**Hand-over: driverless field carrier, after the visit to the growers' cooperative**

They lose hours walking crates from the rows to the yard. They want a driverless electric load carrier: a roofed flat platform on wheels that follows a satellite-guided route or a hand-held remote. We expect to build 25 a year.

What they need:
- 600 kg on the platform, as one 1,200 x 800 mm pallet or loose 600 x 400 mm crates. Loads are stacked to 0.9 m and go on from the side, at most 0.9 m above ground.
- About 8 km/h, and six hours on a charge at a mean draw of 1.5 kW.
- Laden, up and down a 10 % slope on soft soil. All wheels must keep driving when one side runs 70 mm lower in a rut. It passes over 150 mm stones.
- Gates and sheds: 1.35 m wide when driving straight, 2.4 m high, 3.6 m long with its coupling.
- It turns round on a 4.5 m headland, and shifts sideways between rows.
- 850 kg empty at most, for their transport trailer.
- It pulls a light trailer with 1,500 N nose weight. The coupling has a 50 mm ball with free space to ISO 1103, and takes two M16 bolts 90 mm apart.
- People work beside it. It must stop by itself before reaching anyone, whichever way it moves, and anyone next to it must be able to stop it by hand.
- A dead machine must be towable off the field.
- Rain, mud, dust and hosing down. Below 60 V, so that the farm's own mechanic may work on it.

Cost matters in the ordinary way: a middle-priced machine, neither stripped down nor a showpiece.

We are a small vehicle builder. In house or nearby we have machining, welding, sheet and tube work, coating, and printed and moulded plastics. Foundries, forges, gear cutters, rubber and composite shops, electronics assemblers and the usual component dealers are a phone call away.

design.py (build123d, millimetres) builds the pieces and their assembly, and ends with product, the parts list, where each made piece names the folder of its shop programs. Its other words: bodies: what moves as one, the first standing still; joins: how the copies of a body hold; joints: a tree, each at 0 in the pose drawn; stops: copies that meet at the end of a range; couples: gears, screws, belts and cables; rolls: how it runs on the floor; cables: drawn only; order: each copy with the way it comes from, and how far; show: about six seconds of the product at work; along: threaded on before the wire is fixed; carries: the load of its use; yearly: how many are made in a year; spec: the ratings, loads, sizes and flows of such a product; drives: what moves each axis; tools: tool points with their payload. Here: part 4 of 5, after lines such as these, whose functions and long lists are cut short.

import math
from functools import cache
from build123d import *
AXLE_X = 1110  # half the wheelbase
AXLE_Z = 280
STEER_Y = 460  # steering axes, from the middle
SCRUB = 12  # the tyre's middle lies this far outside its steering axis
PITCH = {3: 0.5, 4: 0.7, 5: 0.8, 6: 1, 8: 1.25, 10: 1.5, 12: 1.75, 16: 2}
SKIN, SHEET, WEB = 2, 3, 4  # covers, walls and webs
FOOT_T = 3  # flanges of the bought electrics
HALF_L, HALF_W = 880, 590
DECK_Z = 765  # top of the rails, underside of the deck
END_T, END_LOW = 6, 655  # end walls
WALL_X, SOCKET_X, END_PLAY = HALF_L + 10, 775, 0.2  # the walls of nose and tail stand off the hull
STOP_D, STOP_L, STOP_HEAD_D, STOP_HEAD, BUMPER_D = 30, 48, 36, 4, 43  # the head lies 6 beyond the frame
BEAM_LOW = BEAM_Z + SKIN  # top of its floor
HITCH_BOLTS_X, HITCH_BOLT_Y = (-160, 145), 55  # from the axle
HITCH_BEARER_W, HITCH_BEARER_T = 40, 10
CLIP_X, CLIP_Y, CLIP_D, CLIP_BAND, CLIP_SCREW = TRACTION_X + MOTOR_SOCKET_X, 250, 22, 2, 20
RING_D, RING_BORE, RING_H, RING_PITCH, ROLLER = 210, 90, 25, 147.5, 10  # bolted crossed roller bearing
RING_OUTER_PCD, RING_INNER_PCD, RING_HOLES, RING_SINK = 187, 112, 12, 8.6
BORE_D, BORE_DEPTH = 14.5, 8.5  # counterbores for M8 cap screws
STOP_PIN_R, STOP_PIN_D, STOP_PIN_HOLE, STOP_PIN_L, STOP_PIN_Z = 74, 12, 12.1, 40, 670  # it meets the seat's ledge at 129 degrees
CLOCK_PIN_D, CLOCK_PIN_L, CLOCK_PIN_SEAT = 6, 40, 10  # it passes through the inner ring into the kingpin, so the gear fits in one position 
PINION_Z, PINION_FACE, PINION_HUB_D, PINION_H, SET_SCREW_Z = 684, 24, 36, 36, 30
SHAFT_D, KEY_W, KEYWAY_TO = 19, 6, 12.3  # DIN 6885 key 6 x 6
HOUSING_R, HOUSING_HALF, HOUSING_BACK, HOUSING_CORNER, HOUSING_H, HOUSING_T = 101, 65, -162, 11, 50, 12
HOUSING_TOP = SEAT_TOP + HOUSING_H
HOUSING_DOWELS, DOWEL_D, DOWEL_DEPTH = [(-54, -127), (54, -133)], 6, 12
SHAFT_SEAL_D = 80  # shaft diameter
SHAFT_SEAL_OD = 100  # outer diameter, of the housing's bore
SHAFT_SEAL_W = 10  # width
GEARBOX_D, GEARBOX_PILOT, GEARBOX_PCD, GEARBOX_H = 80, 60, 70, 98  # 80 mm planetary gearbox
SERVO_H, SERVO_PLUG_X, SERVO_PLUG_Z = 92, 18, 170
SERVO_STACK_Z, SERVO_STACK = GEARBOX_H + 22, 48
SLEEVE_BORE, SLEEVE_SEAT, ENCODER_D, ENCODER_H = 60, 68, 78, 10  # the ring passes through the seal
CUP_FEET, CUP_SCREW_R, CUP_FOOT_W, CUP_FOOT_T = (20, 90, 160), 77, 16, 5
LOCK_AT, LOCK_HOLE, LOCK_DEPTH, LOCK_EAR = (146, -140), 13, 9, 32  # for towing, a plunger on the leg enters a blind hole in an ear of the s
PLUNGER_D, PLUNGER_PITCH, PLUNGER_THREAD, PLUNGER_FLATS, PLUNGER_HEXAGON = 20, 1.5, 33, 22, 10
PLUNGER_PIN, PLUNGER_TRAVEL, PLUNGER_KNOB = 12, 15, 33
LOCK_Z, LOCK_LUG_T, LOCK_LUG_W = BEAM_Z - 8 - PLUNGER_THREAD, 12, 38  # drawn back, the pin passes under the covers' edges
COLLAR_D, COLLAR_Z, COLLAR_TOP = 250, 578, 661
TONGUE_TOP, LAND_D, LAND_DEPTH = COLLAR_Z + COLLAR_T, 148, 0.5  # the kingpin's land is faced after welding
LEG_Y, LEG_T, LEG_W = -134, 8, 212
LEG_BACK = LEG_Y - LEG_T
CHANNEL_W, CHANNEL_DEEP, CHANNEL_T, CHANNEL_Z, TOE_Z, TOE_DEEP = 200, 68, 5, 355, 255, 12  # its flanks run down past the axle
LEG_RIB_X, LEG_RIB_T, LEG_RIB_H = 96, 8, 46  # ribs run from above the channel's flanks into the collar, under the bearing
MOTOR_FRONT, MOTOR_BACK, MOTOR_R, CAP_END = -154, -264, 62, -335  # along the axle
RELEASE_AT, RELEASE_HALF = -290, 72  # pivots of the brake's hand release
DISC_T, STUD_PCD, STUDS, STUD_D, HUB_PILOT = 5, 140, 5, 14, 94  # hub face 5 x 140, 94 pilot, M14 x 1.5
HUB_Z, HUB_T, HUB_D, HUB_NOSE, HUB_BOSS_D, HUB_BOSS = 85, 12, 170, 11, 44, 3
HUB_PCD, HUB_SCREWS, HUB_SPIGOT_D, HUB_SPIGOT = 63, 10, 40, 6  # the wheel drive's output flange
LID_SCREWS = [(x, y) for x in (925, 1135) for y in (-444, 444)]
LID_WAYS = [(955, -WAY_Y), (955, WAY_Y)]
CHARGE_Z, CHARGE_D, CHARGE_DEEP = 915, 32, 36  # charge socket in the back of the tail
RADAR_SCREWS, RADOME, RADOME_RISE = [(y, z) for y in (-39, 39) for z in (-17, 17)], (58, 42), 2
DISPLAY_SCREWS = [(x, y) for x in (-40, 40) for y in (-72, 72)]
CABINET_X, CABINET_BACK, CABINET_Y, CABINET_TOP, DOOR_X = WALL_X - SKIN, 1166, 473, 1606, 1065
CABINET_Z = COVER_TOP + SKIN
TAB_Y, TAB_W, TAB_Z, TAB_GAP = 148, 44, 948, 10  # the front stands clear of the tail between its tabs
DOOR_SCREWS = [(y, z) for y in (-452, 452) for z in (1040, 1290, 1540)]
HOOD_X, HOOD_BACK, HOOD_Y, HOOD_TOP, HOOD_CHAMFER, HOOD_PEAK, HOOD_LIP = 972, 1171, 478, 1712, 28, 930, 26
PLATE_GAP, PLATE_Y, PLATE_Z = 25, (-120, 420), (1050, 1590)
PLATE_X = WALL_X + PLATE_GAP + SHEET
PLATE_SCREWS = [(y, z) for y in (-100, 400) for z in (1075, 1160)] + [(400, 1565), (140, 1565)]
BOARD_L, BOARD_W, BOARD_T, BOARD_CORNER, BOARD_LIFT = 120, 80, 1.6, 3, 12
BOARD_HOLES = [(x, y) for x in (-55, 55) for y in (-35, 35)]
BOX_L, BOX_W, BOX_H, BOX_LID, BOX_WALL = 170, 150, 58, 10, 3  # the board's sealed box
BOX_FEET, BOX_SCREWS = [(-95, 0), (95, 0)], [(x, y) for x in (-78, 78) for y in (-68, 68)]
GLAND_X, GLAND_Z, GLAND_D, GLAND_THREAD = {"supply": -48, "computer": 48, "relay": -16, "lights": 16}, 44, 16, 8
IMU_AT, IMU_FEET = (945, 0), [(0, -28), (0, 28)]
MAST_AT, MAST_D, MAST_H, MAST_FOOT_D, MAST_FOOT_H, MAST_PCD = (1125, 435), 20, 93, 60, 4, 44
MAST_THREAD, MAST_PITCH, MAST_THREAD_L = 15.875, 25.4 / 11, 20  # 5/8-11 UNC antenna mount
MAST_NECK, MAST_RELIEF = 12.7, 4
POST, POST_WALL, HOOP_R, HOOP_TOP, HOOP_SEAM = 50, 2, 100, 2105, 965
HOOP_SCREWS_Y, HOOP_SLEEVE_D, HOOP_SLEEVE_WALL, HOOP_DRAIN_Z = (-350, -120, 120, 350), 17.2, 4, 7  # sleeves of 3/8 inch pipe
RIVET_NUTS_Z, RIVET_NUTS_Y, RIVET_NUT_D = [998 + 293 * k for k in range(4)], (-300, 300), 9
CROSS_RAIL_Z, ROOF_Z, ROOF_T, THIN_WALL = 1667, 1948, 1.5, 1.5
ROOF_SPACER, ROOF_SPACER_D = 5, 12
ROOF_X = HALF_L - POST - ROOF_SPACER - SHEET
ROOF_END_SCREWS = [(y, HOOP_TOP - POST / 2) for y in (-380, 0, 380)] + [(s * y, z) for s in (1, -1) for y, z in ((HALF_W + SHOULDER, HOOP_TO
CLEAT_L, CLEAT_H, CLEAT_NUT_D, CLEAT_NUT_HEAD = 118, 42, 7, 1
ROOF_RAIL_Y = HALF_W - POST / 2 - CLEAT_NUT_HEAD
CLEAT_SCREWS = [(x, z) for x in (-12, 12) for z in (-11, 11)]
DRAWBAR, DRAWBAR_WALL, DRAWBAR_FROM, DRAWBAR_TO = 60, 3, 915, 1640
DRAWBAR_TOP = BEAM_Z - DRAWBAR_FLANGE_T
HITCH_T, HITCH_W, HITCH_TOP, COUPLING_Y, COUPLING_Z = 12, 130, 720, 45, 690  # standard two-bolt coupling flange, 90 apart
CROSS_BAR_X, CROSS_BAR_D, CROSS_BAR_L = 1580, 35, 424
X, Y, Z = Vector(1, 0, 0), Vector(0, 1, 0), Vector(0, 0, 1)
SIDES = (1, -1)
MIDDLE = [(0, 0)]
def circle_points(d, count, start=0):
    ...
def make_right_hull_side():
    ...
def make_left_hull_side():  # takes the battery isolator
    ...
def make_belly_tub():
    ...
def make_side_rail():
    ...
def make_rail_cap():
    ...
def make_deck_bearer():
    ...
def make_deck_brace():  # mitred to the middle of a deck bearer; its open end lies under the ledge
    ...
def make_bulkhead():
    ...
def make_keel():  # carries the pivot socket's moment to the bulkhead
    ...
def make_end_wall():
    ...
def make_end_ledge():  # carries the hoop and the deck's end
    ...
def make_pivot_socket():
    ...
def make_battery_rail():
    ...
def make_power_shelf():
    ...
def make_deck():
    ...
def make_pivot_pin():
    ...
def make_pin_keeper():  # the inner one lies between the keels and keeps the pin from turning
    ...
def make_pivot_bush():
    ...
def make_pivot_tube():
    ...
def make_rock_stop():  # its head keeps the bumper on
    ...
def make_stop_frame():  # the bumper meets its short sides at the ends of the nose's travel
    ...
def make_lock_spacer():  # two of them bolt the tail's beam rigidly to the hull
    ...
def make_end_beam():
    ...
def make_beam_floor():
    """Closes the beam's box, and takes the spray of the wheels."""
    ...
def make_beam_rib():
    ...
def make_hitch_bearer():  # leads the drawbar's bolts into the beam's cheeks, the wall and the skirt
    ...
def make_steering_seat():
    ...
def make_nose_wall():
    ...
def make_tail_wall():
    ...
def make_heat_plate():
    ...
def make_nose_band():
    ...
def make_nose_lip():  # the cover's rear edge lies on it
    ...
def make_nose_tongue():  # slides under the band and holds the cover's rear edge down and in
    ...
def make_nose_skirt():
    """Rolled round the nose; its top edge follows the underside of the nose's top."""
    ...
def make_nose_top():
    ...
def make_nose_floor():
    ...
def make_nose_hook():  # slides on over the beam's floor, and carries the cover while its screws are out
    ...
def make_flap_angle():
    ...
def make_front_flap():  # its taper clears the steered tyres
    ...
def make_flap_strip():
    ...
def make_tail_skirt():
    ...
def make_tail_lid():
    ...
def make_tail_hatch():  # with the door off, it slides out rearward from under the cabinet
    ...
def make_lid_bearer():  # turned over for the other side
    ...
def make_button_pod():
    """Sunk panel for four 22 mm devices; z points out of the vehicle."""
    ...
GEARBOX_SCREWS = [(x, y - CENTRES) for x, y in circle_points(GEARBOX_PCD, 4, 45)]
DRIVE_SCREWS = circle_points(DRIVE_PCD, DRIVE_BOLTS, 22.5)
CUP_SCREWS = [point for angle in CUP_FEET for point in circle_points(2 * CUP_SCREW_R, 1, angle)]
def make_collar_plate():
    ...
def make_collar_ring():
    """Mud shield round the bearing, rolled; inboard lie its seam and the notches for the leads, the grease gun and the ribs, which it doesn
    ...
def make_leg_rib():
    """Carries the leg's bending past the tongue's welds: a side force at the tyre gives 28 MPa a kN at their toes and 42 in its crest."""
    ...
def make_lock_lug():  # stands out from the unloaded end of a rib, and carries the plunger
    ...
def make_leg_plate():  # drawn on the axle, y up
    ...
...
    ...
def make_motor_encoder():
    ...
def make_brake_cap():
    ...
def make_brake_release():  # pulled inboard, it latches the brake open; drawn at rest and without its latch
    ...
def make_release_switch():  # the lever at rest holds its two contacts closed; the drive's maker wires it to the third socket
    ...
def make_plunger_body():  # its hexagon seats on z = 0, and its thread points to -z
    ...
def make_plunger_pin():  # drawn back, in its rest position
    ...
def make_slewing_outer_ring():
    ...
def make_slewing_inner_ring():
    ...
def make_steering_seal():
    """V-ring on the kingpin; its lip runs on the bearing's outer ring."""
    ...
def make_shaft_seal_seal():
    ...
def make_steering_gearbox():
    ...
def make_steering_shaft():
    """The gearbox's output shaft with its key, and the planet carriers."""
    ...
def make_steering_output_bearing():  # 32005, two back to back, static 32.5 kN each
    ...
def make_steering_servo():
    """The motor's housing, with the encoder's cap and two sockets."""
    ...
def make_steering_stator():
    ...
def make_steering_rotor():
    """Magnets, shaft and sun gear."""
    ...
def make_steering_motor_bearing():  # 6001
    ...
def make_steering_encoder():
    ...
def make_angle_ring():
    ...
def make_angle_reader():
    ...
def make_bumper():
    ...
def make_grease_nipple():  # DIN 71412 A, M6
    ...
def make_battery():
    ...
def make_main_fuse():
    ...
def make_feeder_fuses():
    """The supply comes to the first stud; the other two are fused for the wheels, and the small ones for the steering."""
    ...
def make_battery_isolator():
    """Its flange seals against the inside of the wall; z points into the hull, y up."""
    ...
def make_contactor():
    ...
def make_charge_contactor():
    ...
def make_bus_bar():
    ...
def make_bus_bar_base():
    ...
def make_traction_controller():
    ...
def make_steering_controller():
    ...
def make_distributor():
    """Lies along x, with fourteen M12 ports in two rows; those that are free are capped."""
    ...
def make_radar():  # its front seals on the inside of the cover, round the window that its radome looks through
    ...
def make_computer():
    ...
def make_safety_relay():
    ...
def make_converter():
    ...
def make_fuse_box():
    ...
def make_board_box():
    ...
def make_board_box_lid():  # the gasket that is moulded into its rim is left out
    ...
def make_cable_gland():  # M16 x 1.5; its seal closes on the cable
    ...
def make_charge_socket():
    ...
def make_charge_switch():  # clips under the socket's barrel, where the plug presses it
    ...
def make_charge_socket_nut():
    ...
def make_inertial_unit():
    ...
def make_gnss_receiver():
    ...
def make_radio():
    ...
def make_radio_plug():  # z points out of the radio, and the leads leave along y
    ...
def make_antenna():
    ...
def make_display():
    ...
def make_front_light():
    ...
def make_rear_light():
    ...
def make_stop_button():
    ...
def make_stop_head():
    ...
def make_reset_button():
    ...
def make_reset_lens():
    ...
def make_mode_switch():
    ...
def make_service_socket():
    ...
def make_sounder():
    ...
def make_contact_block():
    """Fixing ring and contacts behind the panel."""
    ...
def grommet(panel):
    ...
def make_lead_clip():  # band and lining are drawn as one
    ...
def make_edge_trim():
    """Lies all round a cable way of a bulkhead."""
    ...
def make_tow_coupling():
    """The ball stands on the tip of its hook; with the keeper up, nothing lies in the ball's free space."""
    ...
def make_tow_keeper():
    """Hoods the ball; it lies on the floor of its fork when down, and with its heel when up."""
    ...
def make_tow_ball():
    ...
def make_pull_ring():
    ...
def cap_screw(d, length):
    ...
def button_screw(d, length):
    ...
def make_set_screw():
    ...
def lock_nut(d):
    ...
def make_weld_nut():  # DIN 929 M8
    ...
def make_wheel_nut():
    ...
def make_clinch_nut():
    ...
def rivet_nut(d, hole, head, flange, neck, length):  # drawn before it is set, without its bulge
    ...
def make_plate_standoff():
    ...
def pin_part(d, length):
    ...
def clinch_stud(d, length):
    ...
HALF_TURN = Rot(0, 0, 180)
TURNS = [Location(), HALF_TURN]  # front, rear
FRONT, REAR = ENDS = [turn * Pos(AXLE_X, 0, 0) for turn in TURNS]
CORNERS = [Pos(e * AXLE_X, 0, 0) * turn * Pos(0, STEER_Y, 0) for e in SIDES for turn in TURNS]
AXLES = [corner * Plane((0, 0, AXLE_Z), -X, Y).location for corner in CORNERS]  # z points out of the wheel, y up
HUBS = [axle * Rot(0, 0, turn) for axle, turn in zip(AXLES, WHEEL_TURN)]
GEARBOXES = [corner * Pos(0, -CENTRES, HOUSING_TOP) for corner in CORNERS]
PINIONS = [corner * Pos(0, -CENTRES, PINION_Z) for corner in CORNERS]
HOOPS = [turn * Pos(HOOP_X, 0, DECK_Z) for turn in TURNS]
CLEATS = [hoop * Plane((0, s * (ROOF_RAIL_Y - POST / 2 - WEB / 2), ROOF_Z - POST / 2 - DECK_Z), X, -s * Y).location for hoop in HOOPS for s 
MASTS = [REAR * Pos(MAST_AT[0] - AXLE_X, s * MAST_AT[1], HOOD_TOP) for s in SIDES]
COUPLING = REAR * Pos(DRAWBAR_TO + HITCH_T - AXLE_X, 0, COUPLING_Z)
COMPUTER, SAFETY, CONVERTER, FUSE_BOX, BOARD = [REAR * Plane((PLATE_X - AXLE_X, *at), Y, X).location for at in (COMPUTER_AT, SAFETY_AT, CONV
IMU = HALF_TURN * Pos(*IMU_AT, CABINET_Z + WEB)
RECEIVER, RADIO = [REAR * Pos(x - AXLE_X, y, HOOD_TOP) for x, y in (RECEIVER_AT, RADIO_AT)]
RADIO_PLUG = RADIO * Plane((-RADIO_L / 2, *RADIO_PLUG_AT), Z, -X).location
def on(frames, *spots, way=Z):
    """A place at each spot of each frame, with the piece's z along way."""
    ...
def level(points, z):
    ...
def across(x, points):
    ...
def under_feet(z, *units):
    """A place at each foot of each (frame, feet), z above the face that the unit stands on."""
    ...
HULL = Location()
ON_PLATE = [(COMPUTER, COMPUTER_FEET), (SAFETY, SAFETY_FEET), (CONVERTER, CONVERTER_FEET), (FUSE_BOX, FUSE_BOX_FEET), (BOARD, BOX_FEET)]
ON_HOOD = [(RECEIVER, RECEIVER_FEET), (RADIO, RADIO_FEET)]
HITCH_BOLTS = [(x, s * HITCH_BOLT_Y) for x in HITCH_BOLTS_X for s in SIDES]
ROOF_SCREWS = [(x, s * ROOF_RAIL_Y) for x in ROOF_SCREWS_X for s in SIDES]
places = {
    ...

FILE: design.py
    "Cup screw, nylon patch": on(CORNERS, *level(CUP_SCREWS, HOUSING_TOP + CUP_FOOT_T)),
    "Steering gearbox": GEARBOXES,
    "Steering output bearing": on(GEARBOXES, (0, 0, 0), (0, 0, 18)),
    "Steering servo": GEARBOXES,
    "Steering stator": on(GEARBOXES, (0, 0, SERVO_STACK_Z)),
    "Steering rotor": GEARBOXES,
    "Steering motor bearing": on(GEARBOXES, (0, 0, GEARBOX_H + 4), (0, 0, GEARBOX_H + SERVO_H - 12)),
    "Steering encoder": on(GEARBOXES, (0, 0, GEARBOX_H + SERVO_H)),
    "Steering shaft": GEARBOXES,
    "Gearbox screw, thread lock": on(CORNERS, *level(GEARBOX_SCREWS, HOUSING_TOP - HOUSING_T), way=-Z),
    "Steering pinion": PINIONS,
    "Pinion set screw, thread lock": on(PINIONS, (KEYWAY_TO - 0.3 + 6, 0, SET_SCREW_Z), way=X),
    # legs and wheels
    "Collar plate": on(CORNERS, (0, 0, COLLAR_Z)),
    "Collar ring": on(CORNERS, (0, 0, TONGUE_TOP)),
    "Leg rib": on(CORNERS, *[(s * LEG_RIB_X, 0, TONGUE_TOP) for s in SIDES]),
    "Lock lug": on(CORNERS, (0, 0, LOCK_Z)),
    "Index plunger body": on(CORNERS, (*LOCK_AT, LOCK_Z), way=-Z),
    "Index plunger pin": on(CORNERS, (*LOCK_AT, LOCK_Z), way=-Z),
    "Leg plate": on(AXLES, (0, 0, LEG_BACK)),
    "Leg channel": on(CORNERS, (0, LEG_BACK, CHANNEL_Z)),
    "Wheel gearbox": AXLES,
    "Wheel output flange": HUBS,
    "Hub taper roller bearing": on(AXLES, *[(0, 0, z) for z in HUB_BEARINGS_Z]),
    "Hub seal": on(AXLES, (0, 0, 68)),
    "Wheel motor housing": AXLES,
    "Wheel motor stator": on(AXLES, (0, 0, MOTOR_BACK + 21)),
    "Wheel motor rotor": AXLES,
    "Wheel motor bearing": on(AXLES, *[(0, 0, z) for z in MOTOR_BEARINGS_Z]),
    "Wheel brake": on(AXLES, (0, 0, MOTOR_BACK)),
    "Wheel encoder": on(AXLES, (0, 0, MOTOR_BACK - 48)),
    "Brake cap": on(AXLES, (0, 0, MOTOR_BACK)),
    "Brake release": on(AXLES, (0, 0, RELEASE_AT)),
    "Release switch": on(AXLES, (0, 0, RELEASE_AT)),
    "Drive screw, thread lock": on(AXLES, *level(DRIVE_SCREWS, LEG_Y)),
    "Wheel hub": on(HUBS, (0, 0, HUB_Z)),
    "Hub screw, thread lock": on(HUBS, *level(circle_points(HUB_PCD, HUB_SCREWS), HUB_Z + HUB_T + HUB_NOSE - BORE_DEPTH)),
    "Wheel stud": on(HUBS, *level(circle_points(STUD_PCD, STUDS), HUB_Z)),
    "Wheel nut": on(HUBS, *level(circle_points(STUD_PCD, STUDS), HUB_Z + HUB_T + DISC_T)),
    "Rim": on(HUBS, (0, 0, SCRUB)),
    "Tyre valve": on(HUBS, *level(VALVE, SCRUB + VALVE_Z)),
    "Tyre": [Plane((e * AXLE_X, s * (STEER_Y + SCRUB), AXLE_Z), X, -Y).location for e in SIDES for s in SIDES],
    # cabinet
    "Cabinet body": on(REAR),
    "Cabinet floor": on(REAR, (0, 0, CABINET_Z)),
    "Cabinet top": on(REAR, (0, 0, CABINET_TOP)),
    "Cabinet door": on(REAR),
    "Hood wall": on(REAR, (0, 0, CABINET_TOP + SKIN)),
    "Hood top": on(REAR, (0, 0, HOOD_TOP)),
    "Cabinet screw, thread lock": on(HALF_TURN, *level(LID_SCREWS, CABINET_Z + WEB)),
    "Tab screw, thread lock": on(HALF_TURN, *[(CABINET_X, s * TAB_Y, TAB_Z) for s in SIDES], way=-X),
    "Tab nut": on(HALF_TURN, *[(WALL_X + SHEET, s * TAB_Y, TAB_Z) for s in SIDES], way=X),
    "Door nut": on(HALF_TURN, *across(CABINET_BACK - SKIN, DOOR_SCREWS), way=-X),
    "Door screw, thread lock": on(HALF_TURN, *across(CABINET_BACK + SKIN, DOOR_SCREWS), way=X),
    "Cabinet grommet": on(HALF_TURN, *level(LID_WAYS, CABINET_Z)),
    "Plate standoff": on(HALF_TURN, *across(WALL_X, PLATE_SCREWS), way=X),
    "Mounting plate": on(HALF_TURN, (PLATE_X, 0, 0)),
    "Plate screw, thread lock": on(HALF_TURN, *across(PLATE_X, PLATE_SCREWS), way=X),
    "Computer": on(COMPUTER),
    "Safety relay": on(SAFETY),
    "DC converter": on(CONVERTER),
    "Fuse box": on(FUSE_BOX),
    "Unit stud": under_feet(-SHEET, *ON_PLATE),
    "Unit nut": under_feet(FOOT_T, *ON_PLATE),
    "Board box": on(BOARD),
    "Board box lid": on(BOARD, (0, 0, BOX_H)),
    "Box screw, thread lock": on(BOARD, *level(BOX_SCREWS, BOX_H + BOX_LID)),
    "Cable gland": on(BOARD, *[(x, -BOX_W / 2, GLAND_Z) for x in GLAND_X.values()], way=-Y),
    "Relay board": on(BOARD, (0, 0, BOARD_LIFT)),
    "Board screw, thread lock": on(BOARD, *level(BOARD_HOLES, BOARD_LIFT + BOARD_T)),
    "Inertial unit": on(IMU),
    "Inertial unit stud": on(IMU, *level(IMU_FEET, -WEB)),
    "Inertial unit nut": on(IMU, *level(IMU_FEET, FOOT_T)),
    "GNSS receiver": on(RECEIVER),
    "Radio receiver": on(RADIO),
    "Radio plug": on(RADIO_PLUG),
    "Antenna mast": MASTS,
    "Hood stud": under_feet(-SHEET, *ON_HOOD, (MASTS, MAST_STUDS)),
    "Hood nut": under_feet(FOOT_T, *ON_HOOD) + on(MASTS, *level(MAST_STUDS, MAST_FOOT_H)),
    "GNSS antenna": [mast * Pos(0, 0, MAST_H) * Rot(0, 0, s * 90) for mast, s in zip(MASTS, SIDES)],
    # canopy
    "Hoop foot": HOOPS,
    "Hoop arch": HOOPS,
    "Cross rail": on(HOOPS, (0, 0, CROSS_RAIL_Z - DECK_Z)),
    "Hoop sleeve": on(HOOPS, *[(0, y, 0) for y in HOOP_SCREWS_Y]),
    "Hoop screw, thread lock": on(HOOPS, *[(0, y, POST) for y in HOOP_SCREWS_Y]),
    "Cleat rivet nut": on(CLEATS, *level(CLEAT_SCREWS, -WEB / 2 - CLEAT_NUT_HEAD)),
    "Post rivet nut": [p for hoop in HOOPS for s in SIDES for p in on(hoop, *[(0, s * HALF_W, z - DECK_Z) for z in RIVET_NUTS_Z], way=s * Y)],
    "Arch rivet nut": on(HOOPS, *[(0, y, HOOP_TOP - POST - DECK_Z) for y in RIVET_NUTS_Y], way=-Z),
    "Roof rail": on(HULL, *[(0, s * ROOF_RAIL_Y, ROOF_Z - POST / 2) for s in SIDES]),
    "Rail cleat": CLEATS,
    "Cleat screw, thread lock": on(CLEATS, *level(CLEAT_SCREWS, WEB / 2)),
    "Roof": on(HULL, (0, 0, ROOF_Z)),
    "Roof rib": on(TURNS, (ROOF_X, 0, ROOF_Z)),
    "Roof bow": on(HULL, (0, 0, ROOF_Z)),
    "Roof nut": on(HULL, *level(ROOF_SCREWS, ROOF_Z + ROOF_T)),
    "Roof screw, thread lock": on(HULL, *level(ROOF_SCREWS, ROOF_Z - THIN_WALL), way=-Z),
    "Rib nut": on(TURNS, *across(ROOF_X, ROOF_END_SCREWS), way=-X),
    "Roof spacer": on(TURNS, *across(ROOF_X + SHEET, ROOF_END_SCREWS), way=X),
    "Rib screw, thread lock": on(TURNS, *across(HALF_L - POST + POST_WALL, ROOF_END_SCREWS), way=X),
    # hitch
    "Drawbar": on(HALF_TURN, (DRAWBAR_FROM, 0, DRAWBAR_TOP - DRAWBAR / 2)),
    "Drawbar flange": on(REAR, *[(x, 0, DRAWBAR_TOP) for x in HITCH_BOLTS_X]),
    "Hitch plate": on(HALF_TURN, (DRAWBAR_TO, 0, 0)),
    "Cross bar": on(HALF_TURN, (CROSS_BAR_X, 0, DRAWBAR_TOP + CROSS_BAR_D / 2), way=Y),
    "Drawbar bolt": on(REAR, *level(HITCH_BOLTS, DRAWBAR_TOP), way=-Z),
    "Drawbar nut": on(REAR, *level(HITCH_BOLTS, BEAM_LOW + HITCH_BEARER_T)),
    "Tow coupling": on(COUPLING),
    "Tow ball": on(COUPLING),
    "Tow keeper": on(COUPLING),
    "Pull ring": on(COUPLING),
    "Coupling bolt": on(COUPLING, *[(16, s * COUPLING_Y, 0) for s in SIDES], way=X),
    "Coupling nut": on(COUPLING, *[(-HITCH_T, s * COUPLING_Y, 0) for s in SIDES], way=-X),
}


def placed(name, piece):
    return [place * piece for place in places[name]]


CAP_SCREWS = {
    "Battery screw, thread lock": (8, 16), "Keeper screw, thread lock": (6, 20), "Stop screw, thread lock": (16, 30), "Lock bolt": (16, 45),
    "Bearing screw, thread lock": (8, 25), "Kingpin screw, thread lock": (8, 65), "Gear screw, thread lock": (8, 40), "Reader screw, thread lock": (3, 16),
    "Housing screw, thread lock": (8, 60), "Gearbox screw, thread lock": (6, 20), "Drive screw, thread lock": (10, 20), "Hub screw, thread lock": (8, 25),
    "Cabinet screw, thread lock": (8, 16), "Box screw, thread lock": (4, 16), "Board screw, thread lock": (3, 8), "Hoop screw, thread lock": (8, 65),
    "Drawbar bolt": (10, 35), "Coupling bolt": (16, 50),
}
BUTTON_SCREWS = {
    "Deck screw, thread lock": (6, 12), "Nose screw, thread lock": (6, 12), "Flap screw": (5, 20), "Display screw, nylon patch": (4, 8),
    "Hatch screw, thread lock": (6, 12), "Tab screw, thread lock": (6, 12), "Door screw, thread lock": (6, 12), "Plate screw, thread lock": (5, 12),
    "Cleat screw, thread lock": (5, 20), "Roof screw, thread lock": (6, 12), "Rib screw, thread lock": (6, 16), "Distributor screw": (5, 16),
    "Radar screw, nylon patch": (4, 8), "Cup screw, nylon patch": (4, 12),
}
CLINCH_STUDS = {"Pod stud": (4, 15), "Unit stud": (4, 15), "Inertial unit stud": (4, 15), "Switchgear stud": (5, 15), "Isolator stud": (5, 15), "Hood stud": (5, 15), "Controller stud": (5, 20),
                "Clip stud": (5, 15)}
LOCK_NUTS = {"Pod nut": 4, "Unit nut": 4, "Inertial unit nut": 4, "Switchgear nut": 5, "Isolator nut": 5, "Controller nut": 5, "Distributor nut": 5, "Hood nut": 5,
             "Clip nut": 5, "Flap nut": 5, "Drawbar nut": 10, "Lock nut": 16, "Coupling nut": 16}


def screw(name):
    return cap_screw(*CAP_SCREWS[name]) if name in CAP_SCREWS else button_screw(*BUTTON_SCREWS[name])


if __name__ == "__main__":
    assembly = Compound(children=[
        *placed("Belly tub", make_belly_tub()),  # Belly tub
        *placed("Left hull side", make_left_hull_side()),  # Left hull side
        *placed("Right hull side", make_right_hull_side()),  # Right hull side
        *placed("Side rail", make_side_rail()),  # Side rail
        *placed("Rail cap", make_rail_cap()),  # Rail cap
        *placed("Deck bearer", make_deck_bearer()),  # Deck bearer
        *placed("Deck brace", make_deck_brace()),  # Deck brace
        *placed("Bulkhead", make_bulkhead()),  # Bulkhead
        *placed("Keel", make_keel()),  # Keel
        *placed("End wall", make_end_wall()),  # End wall
        *placed("End ledge", make_end_ledge()),  # End ledge
        *placed("Pivot socket", make_pivot_socket()),  # Pivot socket
        *placed("Battery rail", make_battery_rail()),  # Battery rail
        *placed("Rail weld nut", make_weld_nut()),  # Rail weld nut
        *placed("Ledge weld nut", make_weld_nut()),  # Ledge weld nut
        *placed("Edge trim", make_edge_trim()),  # Edge trim
        *placed("Power shelf", make_power_shelf()),  # Power shelf
        *placed("Deck", make_deck()),  # Deck
        *placed("Deck screw, thread lock", screw("Deck screw, thread lock")),  # Deck screw, thread lock
        *placed("Hull grommet", grommet(END_T)),  # Hull grommet
        *placed("Battery", make_battery()),  # Battery
        *placed("Battery screw, thread lock", screw("Battery screw, thread lock")),  # Battery screw, thread lock
        *placed("Bus bar", make_bus_bar()),  # Bus bar
        *placed("Bus bar base", make_bus_bar_base()),  # Bus bar base
        *placed("Battery isolator", make_battery_isolator()),  # Battery isolator
        *placed("Isolator stud", clinch_stud(*CLINCH_STUDS["Isolator stud"])),  # Isolator stud
        *placed("Isolator nut", lock_nut(LOCK_NUTS["Isolator nut"])),  # Isolator nut
        *placed("Main fuse", make_main_fuse()),  # Main fuse
        *placed("Feeder fuses", make_feeder_fuses()),  # Feeder fuses
        *placed("Charge contactor", make_charge_contactor()),  # Charge contactor
        *placed("Contactor", make_contactor()),  # Contactor
        *placed("Switchgear stud", clinch_stud(*CLINCH_STUDS["Switchgear stud"])),  # Switchgear stud
        *placed("Switchgear nut", lock_nut(LOCK_NUTS["Switchgear nut"])),  # Switchgear nut
        *placed("Pivot pin", make_pivot_pin()),  # Pivot pin
        *placed("Pin keeper", make_pin_keeper()),  # Pin keeper
        *placed("Keeper screw, thread lock", screw("Keeper screw, thread lock")),  # Keeper screw, thread lock
        *placed("Pivot tube", make_pivot_tube()),  # Pivot tube
        *placed("Grease nipple", make_grease_nipple()),  # Grease nipple
        *placed("Stop frame", make_stop_frame()),  # Stop frame
        *placed("Pivot bush", make_pivot_bush()),  # Pivot bush
        *placed("Rock stop", make_rock_stop()),  # Rock stop
        *placed("Rock bumper", make_bumper()),  # Rock bumper
        *placed("Stop screw, thread lock", screw("Stop screw, thread lock")),  # Stop screw, thread lock
        *placed("Lock spacer", make_lock_spacer()),  # Lock spacer
        *placed("Lock bolt", screw("Lock bolt")),  # Lock bolt
        *placed("Lock nut", lock_nut(LOCK_NUTS["Lock nut"])),  # Lock nut
        *placed("End beam", make_end_beam()),  # End beam
        *placed("Beam floor", make_beam_floor()),  # Beam floor
        *placed("Beam rib", make_beam_rib()),  # Beam rib
        *placed("Hitch bearer", make_hitch_bearer()),  # Hitch bearer
        *placed("Steering seat", make_steering_seat()),  # Steering seat
        *placed("Nose wall", make_nose_wall()),  # Nose wall
        *placed("Tail wall", make_tail_wall()),  # Tail wall
        *placed("Heat plate", make_heat_plate()),  # Heat plate
        *placed("Traction controller", make_traction_controller()),  # Traction controller
        *placed("Steering controller", make_steering_controller()),  # Steering controller
        *placed("Controller stud", clinch_stud(*CLINCH_STUDS["Controller stud"])),  # Controller stud
        *placed("Controller nut", lock_nut(LOCK_NUTS["Controller nut"])),  # Controller nut
        *placed("Distributor", make_distributor()),  # Distributor
        *placed("Distributor screw", screw("Distributor screw")),  # Distributor screw
        *placed("Distributor nut", lock_nut(LOCK_NUTS["Distributor nut"])),  # Distributor nut
        *placed("Lead clip", make_lead_clip()),  # Lead clip
        *placed("Clip stud", clinch_stud(*CLINCH_STUDS["Clip stud"])),  # Clip stud
        *placed("Clip nut", lock_nut(LOCK_NUTS["Clip nut"])),  # Clip nut
        *placed("Nose band", make_nose_band()),  # Nose band
        *placed("Nose lip", make_nose_lip()),  # Nose lip
        *placed("Nose skirt", make_nose_skirt()),  # Nose skirt
        *placed("Nose top", make_nose_top()),  # Nose top
        *placed("Nose floor", make_nose_floor()),  # Nose floor
        *placed("Nose tongue", make_nose_tongue()),  # Nose tongue
        *placed("Nose hook", make_nose_hook()),  # Nose hook
        *placed("Nose nut", make_clinch_nut()),  # Nose nut
        *placed("Nose screw, thread lock", screw("Nose screw, thread lock")),  # Nose screw, thread lock
        *placed("Flap angle", make_flap_angle()),  # Flap angle
        *placed("Front flap", make_front_flap()),  # Front flap
        *placed("Flap strip", make_flap_strip()),  # Flap strip
        *placed("Flap screw", screw("Flap screw")),  # Flap screw
        *placed("Flap nut", lock_nut(LOCK_NUTS["Flap nut"])),  # Flap nut
        *placed("Display", make_display()),  # Display
        *placed("Display screw, nylon patch", screw("Display screw, nylon patch")),  # Display screw, nylon patch
        *placed("Front light", make_front_light()),  # Front light
        *placed("Rear light", make_rear_light()),  # Rear light
        *placed("Tail skirt", make_tail_skirt()),  # Tail skirt
        *placed("Charge socket", make_charge_socket()),  # Charge socket
        *placed("Charge socket switch", make_charge_switch()),  # Charge socket switch
        *placed("Charge socket nut", make_charge_socket_nut()),  # Charge socket nut
        *placed("Sounder", make_sounder()),  # Sounder
        *placed("Sounder terminals", make_contact_block()),  # Sounder terminals
        *placed("Radar", make_radar()),  # Radar
        *placed("Radar screw, nylon patch", screw("Radar screw, nylon patch")),  # Radar screw, nylon patch
        *placed("Tail lid", make_tail_lid()),  # Tail lid
        *placed("Lid bearer", make_lid_bearer()),  # Lid bearer
        *placed("Tail hatch", make_tail_hatch()),  # Tail hatch
        *placed("Hatch screw, thread lock", screw("Hatch screw, thread lock")),  # Hatch screw, thread lock
        *placed("Button pod", make_button_pod()),  # Button pod
        *placed("Pod stud", clinch_stud(*CLINCH_STUDS["Pod stud"])),  # Pod stud
        *placed("Pod nut", lock_nut(LOCK_NUTS["Pod nut"])),  # Pod nut
        *placed("Emergency stop body", make_stop_button()),  # Emergency stop body
        *placed("Emergency stop head", make_stop_head()),  # Emergency stop head
        *placed("Emergency stop contacts", make_contact_block()),  # Emergency stop contacts
        *placed("Reset button", make_reset_button()),  # Reset button
        *placed("Reset lens", make_reset_lens()),  # Reset lens
        *placed("Reset contacts", make_contact_block()),  # Reset contacts
        *placed("Mode switch", make_mode_switch()),  # Mode switch
        *placed("Mode contacts", make_contact_block()),  # Mode contacts
        *placed("Service socket", make_service_socket()),  # Service socket
        *placed("Service terminals", make_contact_block()),  # Service terminals
        *placed("Slewing outer ring", make_slewing_outer_ring()),  # Slewing outer ring
        *placed("Slewing inner ring", make_slewing_inner_ring()),  # Slewing inner ring
        *placed("Bearing screw, thread lock", screw("Bearing screw, thread lock")),  # Bearing screw, thread lock
        *placed("Bearing nipple", make_grease_nipple()),  # Bearing nipple
        *placed("Steering seal", make_steering_seal()),  # Steering seal
        *placed("Kingpin", make_kingpin()),  # Kingpin
        *placed("Kingpin screw, thread lock", screw("Kingpin screw, thread lock")),  # Kingpin screw, thread lock
        *placed("Lead clamp", make_lead_clamp()),  # Lead clamp
        *placed("Steering gear", make_steering_gear()),  # Steering gear
        *placed("Gear screw, thread lock", screw("Gear screw, thread lock")),  # Gear screw, thread lock
        *placed("Steering stop pin", pin_part(STOP_PIN_D, STOP_PIN_L)),  # Steering stop pin
        *placed("Clocking pin", pin_part(CLOCK_PIN_D, CLOCK_PIN_L)),  # Clocking pin
        *placed("Encoder sleeve", make_encoder_sleeve()),  # Encoder sleeve
        *placed("Angle encoder ring", make_angle_ring()),  # Angle encoder ring
        *placed("Angle encoder reader", make_angle_reader()),  # Angle encoder reader
        *placed("Reader screw, thread lock", screw("Reader screw, thread lock")),  # Reader screw, thread lock
        *placed("Steering housing", make_steering_housing()),  # Steering housing
        *placed("Housing seal", make_shaft_seal_seal()),  # Housing seal
        *placed("Housing screw, thread lock", screw("Housing screw, thread lock")),  # Housing screw, thread lock
        *placed("Housing dowel", pin_part(DOWEL_D, 20)),  # Housing dowel
        *placed("Housing nipple", make_grease_nipple()),  # Housing nipple
        *placed("Lead cup", make_lead_cup()),  # Lead cup
        *placed("Cup screw, nylon patch", screw("Cup screw, nylon patch")),  # Cup screw, nylon patch
        *placed("Steering gearbox", make_steering_gearbox()),  # Steering gearbox
        *placed("Steering output bearing", make_steering_output_bearing()),  # Steering output bearing
        *placed("Steering servo", make_steering_servo()),  # Steering servo
        *placed("Steering stator", make_steering_stator()),  # Steering stator
        *placed("Steering rotor", make_steering_rotor()),  # Steering rotor
        *placed("Steering motor bearing", make_steering_motor_bearing()),  # Steering motor bearing
        *placed("Steering encoder", make_steering_encoder()),  # Steering encoder
        *placed("Steering shaft", make_steering_shaft()),  # Steering shaft
        *placed("Gearbox screw, thread lock", screw("Gearbox screw, thread lock")),  # Gearbox screw, thread lock
        *placed("Steering pinion", make_steering_pinion()),  # Steering pinion
        *placed("Pinion set screw, thread lock", make_set_screw()),  # Pinion set screw, thread lock
        *placed("Collar plate", make_collar_plate()),  # Collar plate
        *placed("Collar ring", make_collar_ring()),  # Collar ring
        *placed("Leg rib", make_leg_rib()),  # Leg rib
        *placed("Lock lug", make_lock_lug()),  # Lock lug
        *placed("Index plunger body", make_plunger_body()),  # Index plunger body
        *placed("Index plunger pin", make_plunger_pin()),  # Index plunger pin
        *placed("Leg plate", make_leg_plate()),  # Leg plate
        *placed("Leg channel", make_leg_channel()),  # Leg channel
        *placed("Wheel gearbox", make_wheel_gearbox()),  # Wheel gearbox
        *placed("Wheel output flange", make_wheel_carrier()),  # Wheel output flange
        *placed("Hub taper roller bearing", make_hub_bearing()),  # Hub taper roller bearing
        *placed("Hub seal", make_hub_seal()),  # Hub seal
        *placed("Wheel motor housing", make_motor_housing()),  # Wheel motor housing
        *placed("Wheel motor stator", make_motor_stator()),  # Wheel motor stator
        *placed("Wheel motor rotor", make_motor_rotor()),  # Wheel motor rotor
        *placed("Wheel motor bearing", make_motor_bearing()),  # Wheel motor bearing
        *placed("Wheel brake", make_wheel_brake()),  # Wheel brake
        *placed("Wheel encoder", make_motor_encoder()),  # Wheel encoder
        *placed("Brake cap", make_brake_cap()),  # Brake cap
        *placed("Brake release", make_brake_release()),  # Brake release
        *placed("Release switch", make_release_switch()),  # Release switch
        *placed("Drive screw, thread lock", screw("Drive screw, thread lock")),  # Drive screw, thread lock
        *placed("Wheel hub", make_wheel_hub()),  # Wheel hub
        *placed("Hub screw, thread lock", screw("Hub screw, thread lock")),  # Hub screw, thread lock
        *placed("Wheel stud", make_wheel_stud()),  # Wheel stud
        *placed("Wheel nut", make_wheel_nut()),  # Wheel nut
        *placed("Rim", make_rim()),  # Rim
        *placed("Tyre valve", make_tyre_valve()),  # Tyre valve
        *placed("Tyre", make_tyre()),  # Tyre
        *placed("Cabinet body", make_cabinet_body()),  # Cabinet body
        *placed("Cabinet floor", make_cabinet_floor()),  # Cabinet floor
        *placed("Cabinet top", make_cabinet_top()),  # Cabinet top
        *placed("Cabinet door", make_cabinet_door()),  # Cabinet door
        *placed("Hood wall", make_hood_wall()),  # Hood wall
        *placed("Hood top", make_hood_top()),  # Hood top
        *placed("Cabinet screw, thread lock", screw("Cabinet screw, thread lock")),  # Cabinet screw, thread lock
        *placed("Tab screw, thread lock", screw("Tab screw, thread lock")),  # Tab screw, thread lock
        *placed("Tab nut", make_clinch_nut()),  # Tab nut
        *placed("Door nut", make_clinch_nut()),  # Door nut
        *placed("Door screw, thread lock", screw("Door screw, thread lock")),  # Door screw, thread lock
        *placed("Cabinet grommet", grommet(WEB)),  # Cabinet grommet
        *placed("Plate standoff", make_plate_standoff()),  # Plate standoff
        *placed("Mounting plate", make_mounting_plate()),  # Mounting plate
        *placed("Plate screw, thread lock", screw("Plate screw, thread lock")),  # Plate screw, thread lock
        *placed("Computer", make_computer()),  # Computer
        *placed("Safety relay", make_safety_relay()),  # Safety relay
        *placed("DC converter", make_converter()),  # DC converter
        *placed("Fuse box", make_fuse_box()),  # Fuse box
        *placed("Unit stud", clinch_stud(*CLINCH_STUDS["Unit stud"])),  # Unit stud
        *placed("Unit nut", lock_nut(LOCK_NUTS["Unit nut"])),  # Unit nut
        *placed("Board box", make_board_box()),  # Board box
        *placed("Board box lid", make_board_box_lid()),  # Board box lid
        *placed("Box screw, thread lock", screw("Box screw, thread lock")),  # Box screw, thread lock
        *placed("Cable gland", make_cable_gland()),  # Cable gland
        *placed("Relay board", make_relay_board()),  # Relay board
        *placed("Board screw, thread lock", screw("Board screw, thread lock")),  # Board screw, thread lock
        *placed("Inertial unit", make_inertial_unit()),  # Inertial unit
        *placed("Inertial unit stud", clinch_stud(*CLINCH_STUDS["Inertial unit stud"])),  # Inertial unit stud
        *placed("Inertial unit nut", lock_nut(LOCK_NUTS["Inertial unit nut"])),  # Inertial unit nut
        *placed("GNSS receiver", make_gnss_receiver()),  # GNSS receiver
        *placed("Radio receiver", make_radio()),  # Radio receiver
        *placed("Radio plug", make_radio_plug()),  # Radio plug
        *placed("Antenna mast", make_antenna_mast()),  # Antenna mast
        *placed("Hood stud", clinch_stud(*CLINCH_STUDS["Hood stud"])),  # Hood stud
        *placed("Hood nut", lock_nut(LOCK_NUTS["Hood nut"])),  # Hood nut
        *placed("GNSS antenna", make_antenna()),  # GNSS antenna
        *placed("Hoop foot", make_hoop_foot()),  # Hoop foot
        *placed("Hoop arch", make_hoop_arch()),  # Hoop arch
        *placed("Cross rail", make_cross_rail()),  # Cross rail
        *placed("Hoop sleeve", make_hoop_sleeve()),  # Hoop sleeve
        *placed("Hoop screw, thread lock", screw("Hoop screw, thread lock")),  # Hoop screw, thread lock
        *placed("Cleat rivet nut", rivet_nut(5, CLEAT_NUT_D, 10, CLEAT_NUT_HEAD, 6.5, 12)),  # Cleat rivet nut
        *placed("Post rivet nut", rivet_nut(6, RIVET_NUT_D, 13, 1.5, 7.5, 14)),  # Post rivet nut
        *placed("Arch rivet nut", rivet_nut(6, RIVET_NUT_D, 13, 1.5, 7.5, 14)),  # Arch rivet nut
        *placed("Roof rail", make_roof_rail()),  # Roof rail
        *placed("Rail cleat", make_rail_cleat()),  # Rail cleat
        *placed("Cleat screw, thread lock", screw("Cleat screw, thread lock")),  # Cleat screw, thread lock
        *placed("Roof", make_roof()),  # Roof
        *placed("Roof rib", make_roof_rib()),  # Roof rib
        *placed("Roof bow", make_roof_bow()),  # Roof bow
        *placed("Roof nut", make_clinch_nut()),  # Roof nut
        *placed("Roof screw, thread lock", screw("Roof screw, thread lock")),  # Roof screw, thread lock
        *placed("Rib nut", make_clinch_nut()),  # Rib nut

        *placed("Roof spacer", ring_part(6.4, ROOF_SPACER_D, ROOF_SPACER)),  # Roof spacer
        *placed("Rib screw, thread lock", screw("Rib screw, thread lock")),  # Rib screw, thread lock
        *placed("Drawbar", make_drawbar()),  # Drawbar
        *placed("Drawbar flange", make_drawbar_flange()),  # Drawbar flange
        *placed("Hitch plate", make_hitch_plate()),  # Hitch plate
        *placed("Cross bar", make_cross_bar()),  # Cross bar
        *placed("Drawbar bolt", screw("Drawbar bolt")),  # Drawbar bolt
        *placed("Drawbar nut", lock_nut(LOCK_NUTS["Drawbar nut"])),  # Drawbar nut
        *placed("Tow coupling", make_tow_coupling()),  # Tow coupling
        *placed("Tow ball", make_tow_ball()),  # Tow ball
        *placed("Tow keeper", make_tow_keeper()),  # Tow keeper
        *placed("Pull ring", make_pull_ring()),  # Pull ring
        *placed("Coupling bolt", screw("Coupling bolt")),  # Coupling bolt
        *placed("Coupling nut", lock_nut(LOCK_NUTS["Coupling nut"])),  # Coupling nut
    ])


# ================================================================ product
GREY, RED, BLACK, ZINC = "#66767f paint", "#c4222c paint", "black paint", "zinc steel"
S235, S355, ALU, ALU_BAR = "mild steel S235", "structural steel S355", "aluminium 5052-H32", "aluminium 6061-T6"


def made(material, finish, *names):
    return {name: {"folder": name.lower().replace(" ", "_"), "material": material, "finish": finish} for name in names}


def bought(what, material, finish, grams, threads=None):
    return {"bought": what, "material": material, "finish": finish, "grams": grams, **({"threads": threads} if threads else {})}


def thread(d, points, z0, z1, male=False, pitch=None):
    return [{"male": male, "d": d, "pitch": pitch or PITCH[d], "from": [x, y, z0], "to": [x, y, z1]} for x, y in points]


def copies(name, k=0, shares=1):
    """The copies of a piece, or the k-th of so many equal shares of them."""
    count = len(places[name]) // shares
    return [f"{name}-{k * count + n + 1}" for n in range(count)]


def share(k, shares, *names):
    return [copy for name in names for copy in copies(name, k, shares)]


def every(*names):
    return share(0, 1, *names)


WHEEL_DRIVE = "wheel drive: planetary gearbox 40:1 on taper roller bearings, 48 V 2.5 kW motor 8 N m 3000 rpm, spring brake 16 N m 24 V with latching hand release and its switch, 2 NC, encoder, keyed sockets, IP67"
STEERING_DRIVE = "servo gear motor 48 V 400 W 1.27 N m 3000 rpm, planetary gearbox 50:1 on taper roller bearings for 4 kN across its shaft, multi-turn absolute encoder, IP65"
SLEWING = "bolted crossed roller bearing 90 x 210 x 25, static 76.8 kN, sealed, with M6 grease port"
ANGLE_ENCODER = f"magnetic encoder ring and reader {ENCODER_D}, bore {SLEEVE_SEAT}, absolute 18 bit, IP67"
STOP_BUTTON = "emergency stop button 22 mm, 36 mm head, twist release, 2 NC"
RESET_BUTTON = "industrial push button 22 mm, momentary, 1 NO, lit amber 24 V"
MODE_SWITCH = "selector switch 22 mm, off - remote - auto, 2 NO"
SERVICE_SOCKET = "panel socket 22 mm for the hand controller, 4 poles, with cap, IP67"
CHARGE_SOCKET = "panel socket for charging, 60 V 40 A, two power and two pilot poles, with a switch that the plug presses, 1 NO + 2 NC, and cap, IP67"
SOUNDER_SET = "panel sounder 22 mm, 24 V 2 W, 100 dB, IP67"
PLUNGER = f"index plunger M{PLUNGER_D}x{PLUNGER_PITCH}, pin {PLUNGER_PIN}, travel {PLUNGER_TRAVEL}, with rest position, stainless"
BUS_BAR = "bus bar 300 A with five M8 terminal studs, on an insulating base"
BOARD_BOX = f"die-cast box {BOX_L} x {BOX_W} x {BOX_H + BOX_LID} with flanges, sealed lid and four M16 entries, IP66"
RADIO_SET = "radio remote receiver 24 V, CAN, with two stop contacts and angled metal plug, IP66"
TOW = "tow coupling: 50 mm ball with its free space to ISO 1103, hinged keeper with locking pin, two-bolt flange, 3.5 t"
BARREL, FIXING_RING = thread(22, MIDDLE, -1, -14, True, 1.5), thread(22, MIDDLE, 0, -12, pitch=1.5)
GLAND_HOLES = [{"male": False, "d": GLAND_D, "pitch": 1.5, "from": [x, -BOX_W / 2, GLAND_Z], "to": [x, GLAND_THREAD - BOX_W / 2, GLAND_Z]} for x in GLAND_X.values()]
GREASE_PORT = [{"male": False, "d": 6, "pitch": PITCH[6], "from": [0, -RING_D / 2, RING_H / 2], "to": [0, 8 - RING_D / 2, RING_H / 2]}]

pieces = {
    **made(S235, GREY, "Left hull side", "Right hull side", "Bulkhead", "Battery rail", "Power shelf", "Beam rib", "Nose wall", "Tail wall", "Nose band", "Nose lip", "Tail skirt"),
    **made(S355, GREY, "Belly tub", "Keel", "End wall", "End ledge", "Pivot socket", "Pivot tube", "End beam", "Beam floor", "Steering seat", "Deck bearer", "Deck brace", "Hitch bearer", "Lid bearer", "Stop frame"),
    **made(S235, RED, "Side rail", "Rail cap", "Hoop foot", "Hoop sleeve", "Hoop arch", "Cross rail", "Roof rail", "Rail cleat"),
    **made(S355, RED, "Collar plate", "Collar ring", "Leg plate", "Leg channel", "Leg rib", "Lock lug"),
    **made(ALU, GREY, "Nose skirt", "Nose top", "Nose floor", "Nose tongue", "Nose hook", "Flap angle", "Tail lid", "Tail hatch", "Cabinet body", "Cabinet floor", "Cabinet top", "Cabinet door", "Hood wall", "Hood top", "Deck"),
    **made(ALU, RED, "Roof", "Roof rib", "Roof bow"),
    **made(ALU, BLACK, "Flap strip"),
    **made(ALU, "aluminium", "Heat plate", "Mounting plate"),
    **made(ALU_BAR, "aluminium", "Kingpin", "Steering housing", "Encoder sleeve", "Antenna mast"),
    **made(S355, ZINC, "Drawbar", "Drawbar flange", "Hitch plate", "Cross bar", "Pin keeper"),
    **made("steel C45", ZINC, "Wheel hub", "Rock stop", "Lock spacer"),
    **made("alloy steel 42CrMo4", "blackened steel", "Steering gear", "Pivot pin"),
    **made("case-hardening steel 16MnCr5", "blackened steel", "Steering pinion"),
    **made("phosphor bronze", "bronze", "Pivot bush"),
    **made("rubber EPDM", "black rubber", "Front flap", "Lead clamp"),
    **made("PA12", "black plastic", "Button pod", "Lead cup"),
    **made("FR4", "green plastic", "Relay board"),
    "Tyre": bought("tyre 22 x 10.00-12, at most 565 x 260 when inflated, chevron tread, 4 ply, tubeless, 600 kg", "rubber NR", "black rubber", 9000),
    "Rim": bought("steel wheel rim 8.50 x 12, 5 x 140, pilot 94", "steel", RED, 6400),
    "Tyre valve": bought("tyre valve, snap-in, with cap", "rubber EPDM", "black rubber", 10),
    "Wheel stud": bought("wheel stud M14 x 1.5 x 35, knurled, class 10.9", "steel", ZINC, 58, thread(STUD_D, MIDDLE, HUB_T + 1, 35, True, 1.5)),
    "Wheel nut": bought("wheel nut M14 x 1.5 with flange, class 10", "steel", ZINC, 24, thread(STUD_D, MIDDLE, 0, 14, pitch=1.5)),
    # A bought unit is drawn as its main parts, with the small ones (brake disc and springs) as one with their cases
    "Wheel gearbox": bought(WHEEL_DRIVE, "steel", BLACK, 5200, thread(10, DRIVE_SCREWS, LEG_BACK, MOTOR_FRONT)),
    "Wheel output flange": bought(WHEEL_DRIVE, "steel", "steel", 4200, thread(8, circle_points(HUB_PCD, HUB_SCREWS), HUB_Z, HUB_Z - 14)),
    "Hub taper roller bearing": bought(WHEEL_DRIVE, "bearing steel", "ground steel", 590),
    "Hub seal": bought(WHEEL_DRIVE, "rubber NBR", "black rubber", 30),
    "Wheel motor housing": bought(WHEEL_DRIVE, "aluminium", BLACK, 1500),
    "Wheel motor stator": bought(WHEEL_DRIVE, "steel", "copper", 2800),
    "Wheel motor rotor": bought(WHEEL_DRIVE, "steel", "steel", 2300),
    "Wheel motor bearing": bought(WHEEL_DRIVE, "bearing steel", "ground steel", 70),
    "Wheel brake": bought(WHEEL_DRIVE, "steel", ZINC, 2300),
    "Wheel encoder": bought(WHEEL_DRIVE, "pa6", "green plastic", 40),
    "Brake cap": bought(WHEEL_DRIVE, "aluminium", BLACK, 280),
    "Brake release": bought(WHEEL_DRIVE, "steel", ZINC, 170),
    "Release switch": bought(WHEEL_DRIVE, "pa6", "yellow plastic", 30),
    "Index plunger body": bought(PLUNGER, "stainless steel", "steel", 66, thread(PLUNGER_D, MIDDLE, -1, -PLUNGER_THREAD, True, PLUNGER_PITCH)),
    "Index plunger pin": bought(PLUNGER, "stainless steel pin, with a pa6 knob", "black plastic", 70),
    "Slewing outer ring": bought(SLEWING, "bearing steel", "ground steel", 3041, GREASE_PORT),
    "Slewing inner ring": bought(SLEWING, "bearing steel", "ground steel", 1859, thread(8, circle_points(RING_INNER_PCD, RING_HOLES), RING_H, 0)),
    "Steering seal": bought("V-ring seal VS 140, NBR", "rubber NBR", "black rubber", 45),
    "Housing seal": bought(f"rotary shaft seal {SHAFT_SEAL_D} x {SHAFT_SEAL_OD} x {SHAFT_SEAL_W}, type A, nbr", "rubber", "black rubber", 62.2),
    "Steering gearbox": bought(STEERING_DRIVE, "steel", "steel", 1400, thread(6, circle_points(GEARBOX_PCD, 4, 45), 0, 12)),
    "Steering servo": bought(STEERING_DRIVE, "aluminium", BLACK, 650),
    "Steering stator": bought(STEERING_DRIVE, "steel", "copper", 850),
    "Steering rotor": bought(STEERING_DRIVE, "steel", "steel", 450),
    "Steering motor bearing": bought(STEERING_DRIVE, "bearing steel", "ground steel", 22),
    "Steering encoder": bought(STEERING_DRIVE, "pa6", "green plastic", 25),
    "Steering shaft": bought(STEERING_DRIVE, "steel", "steel", 950),
    "Steering output bearing": bought(STEERING_DRIVE, "bearing steel", "ground steel", 110),
    "Angle encoder ring": bought(ANGLE_ENCODER, "stainless steel", "steel", 90),
    "Angle encoder reader": bought(ANGLE_ENCODER, "pa6", "black plastic", 15),
    "Rock bumper": bought("bump stop sleeve 43 x 29 x 42, 90 Shore A", "rubber NBR", "black rubber", 41),
    "Battery": bought("LiFePO4 battery 51.2 V 100 Ah, 150 A, with BMS protection, thermistors, wake input and CAN, IP65", "steel", BLACK, 43000),
    "Main fuse": bought("fuse 250 A 80 V in a covered holder, with 10 A and 40 A taps", "pa6", "black plastic", 260),
    "Feeder fuses": bought("two fuses 150 A and two 40 A, 80 V, in a covered holder with a common stud", "pa6", "black plastic", 340),
    "Battery isolator": bought("battery isolator switch 300 A 80 V, panel mounting, sunk lockable knob, IP67", "pa6", "black plastic", 380),
    "Contactor": bought("main contactor 250 A 80 V DC, sealed, coil 24 V with suppressor and precharge", "pa6", "black plastic", 450),
    "Charge contactor": bought("contactor 50 A 80 V DC, sealed, coil 24 V with suppressor", "pa6", "black plastic", 190),
    "Bus bar": bought(BUS_BAR, "copper", "copper", 260),
    "Bus bar base": bought(BUS_BAR, "pa6", "black plastic", 110),
    "Traction controller": bought("motor controller 48 V, 2 x 100 A, two brake outputs on a 24 V input of their own, safe torque off, CAN, IP65", "aluminium", "aluminium", 2300),
    "Steering controller": bought("servo controller 48 V, 2 x 30 A, safe torque off, CAN, IP65", "aluminium", BLACK, 800),
    "Distributor": bought("terminal box with fourteen M12 connectors, IP67", "pa6", "black plastic", 480),
    "Radar": bought("safety radar 24 V 4 W, 120 degrees, warning and stop fields to 6 m, two stop contacts, PL d, CAN, IP67", "PC", "black plastic", 190, thread(4, RADAR_SCREWS, 0, -8)),
    "Sounder": bought(SOUNDER_SET, "pa6", "black plastic", 30, BARREL),
    "Sounder terminals": bought(SOUNDER_SET, "pa6", "grey plastic", 20, FIXING_RING),
    "Computer": bought("navigation computer 24 V 45 W, cooled by its fins, CAN and Ethernet, IP67", "aluminium", "dark grey paint", 2000),
    "Safety relay": bought("safety relay 24 V, two channels, 8 A contacts that open at once and others after 1.5 s, manual reset, IP67", "pa6", "yellow plastic", 520),
    "DC converter": bought("DC converter 48 V to 24 V 15 A, isolated, short-circuit proof, IP67", "aluminium", "aluminium", 900),
    "Fuse box": bought("fuse box 32 V with four blade fuses, 3, 5, 7.5 and 7.5 A, IP67", "pa6", "black plastic", 180),
    "Board box": bought(BOARD_BOX, "aluminium", "light grey paint", 640, thread(3, BOARD_HOLES, BOARD_LIFT, BOARD_LIFT - 8) + thread(4, BOX_SCREWS, BOX_H, BOX_H - 9) + GLAND_HOLES),
    "Board box lid": bought(BOARD_BOX, "aluminium", "light grey paint", 250),
    "Cable gland": {"bought": f"GLAND M{GLAND_D}"},
    "Charge socket": bought(CHARGE_SOCKET, "pa6", "black plastic", 70, thread(CHARGE_D, MIDDLE, -1, -16, True, 1.5)),
    "Charge socket nut": bought(CHARGE_SOCKET, "pa6", "black plastic", 5, thread(CHARGE_D, MIDDLE, 0, 7, pitch=1.5)),
    "Charge socket switch": bought(CHARGE_SOCKET, "pa6", "grey plastic", 15),
    "Inertial unit": bought("inertial sensor 24 V, nine axes, CAN", "aluminium", "orange paint", 70),
    "GNSS receiver": bought("GNSS RTK heading receiver 24 V in an IP66 box", "PC", "#e4e4e2 plastic", 1700),
    "Radio receiver": bought(RADIO_SET, "PC", "dark grey plastic", 450),
    "Radio plug": bought(RADIO_SET, "zinc", "chrome", 70),
    "GNSS antenna": bought("GNSS survey antenna, 5/8-11 mount, TNC", "ASA", "white plastic", 420, thread(MAST_THREAD, MIDDLE, 0, MAST_THREAD_L + 2, pitch=MAST_PITCH)),
    "Display": bought("touch display 24 V 5 W, 6 inch, IP66", "PC", "black plastic", 420, thread(4, DISPLAY_SCREWS, 0, 6.5)),
    "Front light": bought("LED strip 24 V 20 W, sealed, self-adhesive", "PVC", "#f4f0ff plastic", 60),
    "Rear light": bought("LED strip 24 V 16 W, sealed, self-adhesive", "PVC", "#d8dde2 plastic", 55),
    "Emergency stop body": bought(STOP_BUTTON, "pa6", "black plastic", 14, BARREL),
    "Emergency stop head": bought(STOP_BUTTON, "pa6", "red plastic", 12),
    "Emergency stop contacts": bought(STOP_BUTTON, "pa6", "grey plastic", 32, FIXING_RING),
    "Reset button": bought(RESET_BUTTON, "pa6", "black plastic", 12, BARREL),
    "Reset lens": bought(RESET_BUTTON, "PC", "#e0b420 plastic", 3),
    "Reset contacts": bought(RESET_BUTTON, "pa6", "grey plastic", 32, FIXING_RING),
    "Mode switch": bought(MODE_SWITCH, "pa6", "black plastic", 20, BARREL),
    "Mode contacts": bought(MODE_SWITCH, "pa6", "grey plastic", 32, FIXING_RING),
    "Service socket": bought(SERVICE_SOCKET, "pa6", "black plastic", 22, BARREL),
    "Service terminals": bought(SERVICE_SOCKET, "pa6", "grey plastic", 30, FIXING_RING),
    "Hull grommet": bought("rubber grommet for a 44 mm hole, 44 x 36, 6 mm panel", "rubber EPDM", "black rubber", 10),
    "Cabinet grommet": bought("rubber grommet for a 44 mm hole, 44 x 36, 4 mm panel", "rubber EPDM", "black rubber", 8),
    "Lead clip": bought(f"cable clip {CLIP_D} mm, rubber-lined steel, for M5", "steel", ZINC, 11),
    "Edge trim": bought("edge trim for 2 mm sheet, cut to length", "rubber EPDM", "black rubber", 12),
    **{name: bought("grease nipple M6, DIN 71412 A, straight", "steel", ZINC, 3, thread(6, MIDDLE, 0, -5.5, True)) for name in ("Grease nipple", "Bearing nipple", "Housing nipple")},
    "Tow coupling": bought(TOW, "steel", BLACK, 2650),
    "Tow keeper": bought(TOW, "steel", BLACK, 650),
    "Tow ball": bought(TOW, "steel", "chrome", 560),
    "Pull ring": bought(TOW, "steel", "blackened steel", 15),
    **{name: bought("blind rivet nut M6, flat head, sheet 0.5-3, steel", "steel", ZINC, 4, thread(6, MIDDLE, -7.5, -14)) for name in ("Post rivet nut", "Arch rivet nut")},
    "Roof spacer": bought(f"aluminium round spacer M6 x {ROOF_SPACER}, plain, outside {ROOF_SPACER_D}", "aluminium", "aluminium", 1.1),
    "Plate standoff": bought("weld stud 10 x 25 with M5 inside, ISO 13918 IT", "aluminium", "aluminium", 5, thread(5, MIDDLE, PLATE_GAP, PLATE_GAP - 12)),
    "Cleat rivet nut": bought("blind rivet nut M5, flat head, sheet 0.5-3, steel", "steel", ZINC, 2, thread(5, MIDDLE, -6.5, -12)),
    "Steering stop pin": bought(f"hardened dowel pin {STOP_PIN_D} m6 x {STOP_PIN_L}, steel, ISO 8734", "hardened steel, 60 HRC", "ground steel", 36),
    "Housing dowel": {"bought": f"ISO2338 {DOWEL_D}x20"},
    "Clocking pin": {"bought": f"ISO2338 {CLOCK_PIN_D}x{CLOCK_PIN_L}"},
    "Pinion set screw, thread lock": {"bought": "ISO4026 M5x6"},
    **{name: bought("hexagon weld nut M8, DIN 929", "steel", "steel", 6, thread(8, MIDDLE, -0.9, 6.5)) for name in ("Rail weld nut", "Ledge weld nut")},
    **{name: {"bought": "CLINCH M6"} for name in ("Door nut", "Roof nut", "Rib nut", "Nose nut", "Tab nut")},
    **{name: {"bought": f"STUD M{d}x{length}"} for name, (d, length) in CLINCH_STUDS.items()},
    **{name: {"bought": f"ISO10511 M{d}"} for name, d in LOCK_NUTS.items()},
    **{name: {"bought": f"ISO4762 M{d}x{length}", "finish": ZINC} for name, (d, length) in CAP_SCREWS.items()},
    **{name: {"bought": f"ISO7380 M{d}x{length}", "finish": ZINC} for name, (d, length) in BUTTON_SCREWS.items()},
}
pieces["Antenna mast"]["threads"] = thread(MAST_THREAD, MIDDLE, MAST_H + MAST_THREAD_L, MAST_H + MAST_RELIEF, True, MAST_PITCH)  # the antenna goes on with thread lock
pieces["Hoop screw, thread lock"]["finish"] = "blackened steel"
pieces["Rock stop"]["threads"] = thread(16, MIDDLE, 0, STOP_L)
pieces["Lock lug"]["threads"] = thread(PLUNGER_D, [LOCK_AT], 0, LOCK_LUG_T, pitch=PLUNGER_PITCH)

# ---------------------------------------------------------------- bodies and axes
STEERING_CASE = ("Steering gearbox", "Steering output bearing", "Steering servo", "Steering stator", "Steering motor bearing", "Steering encoder")
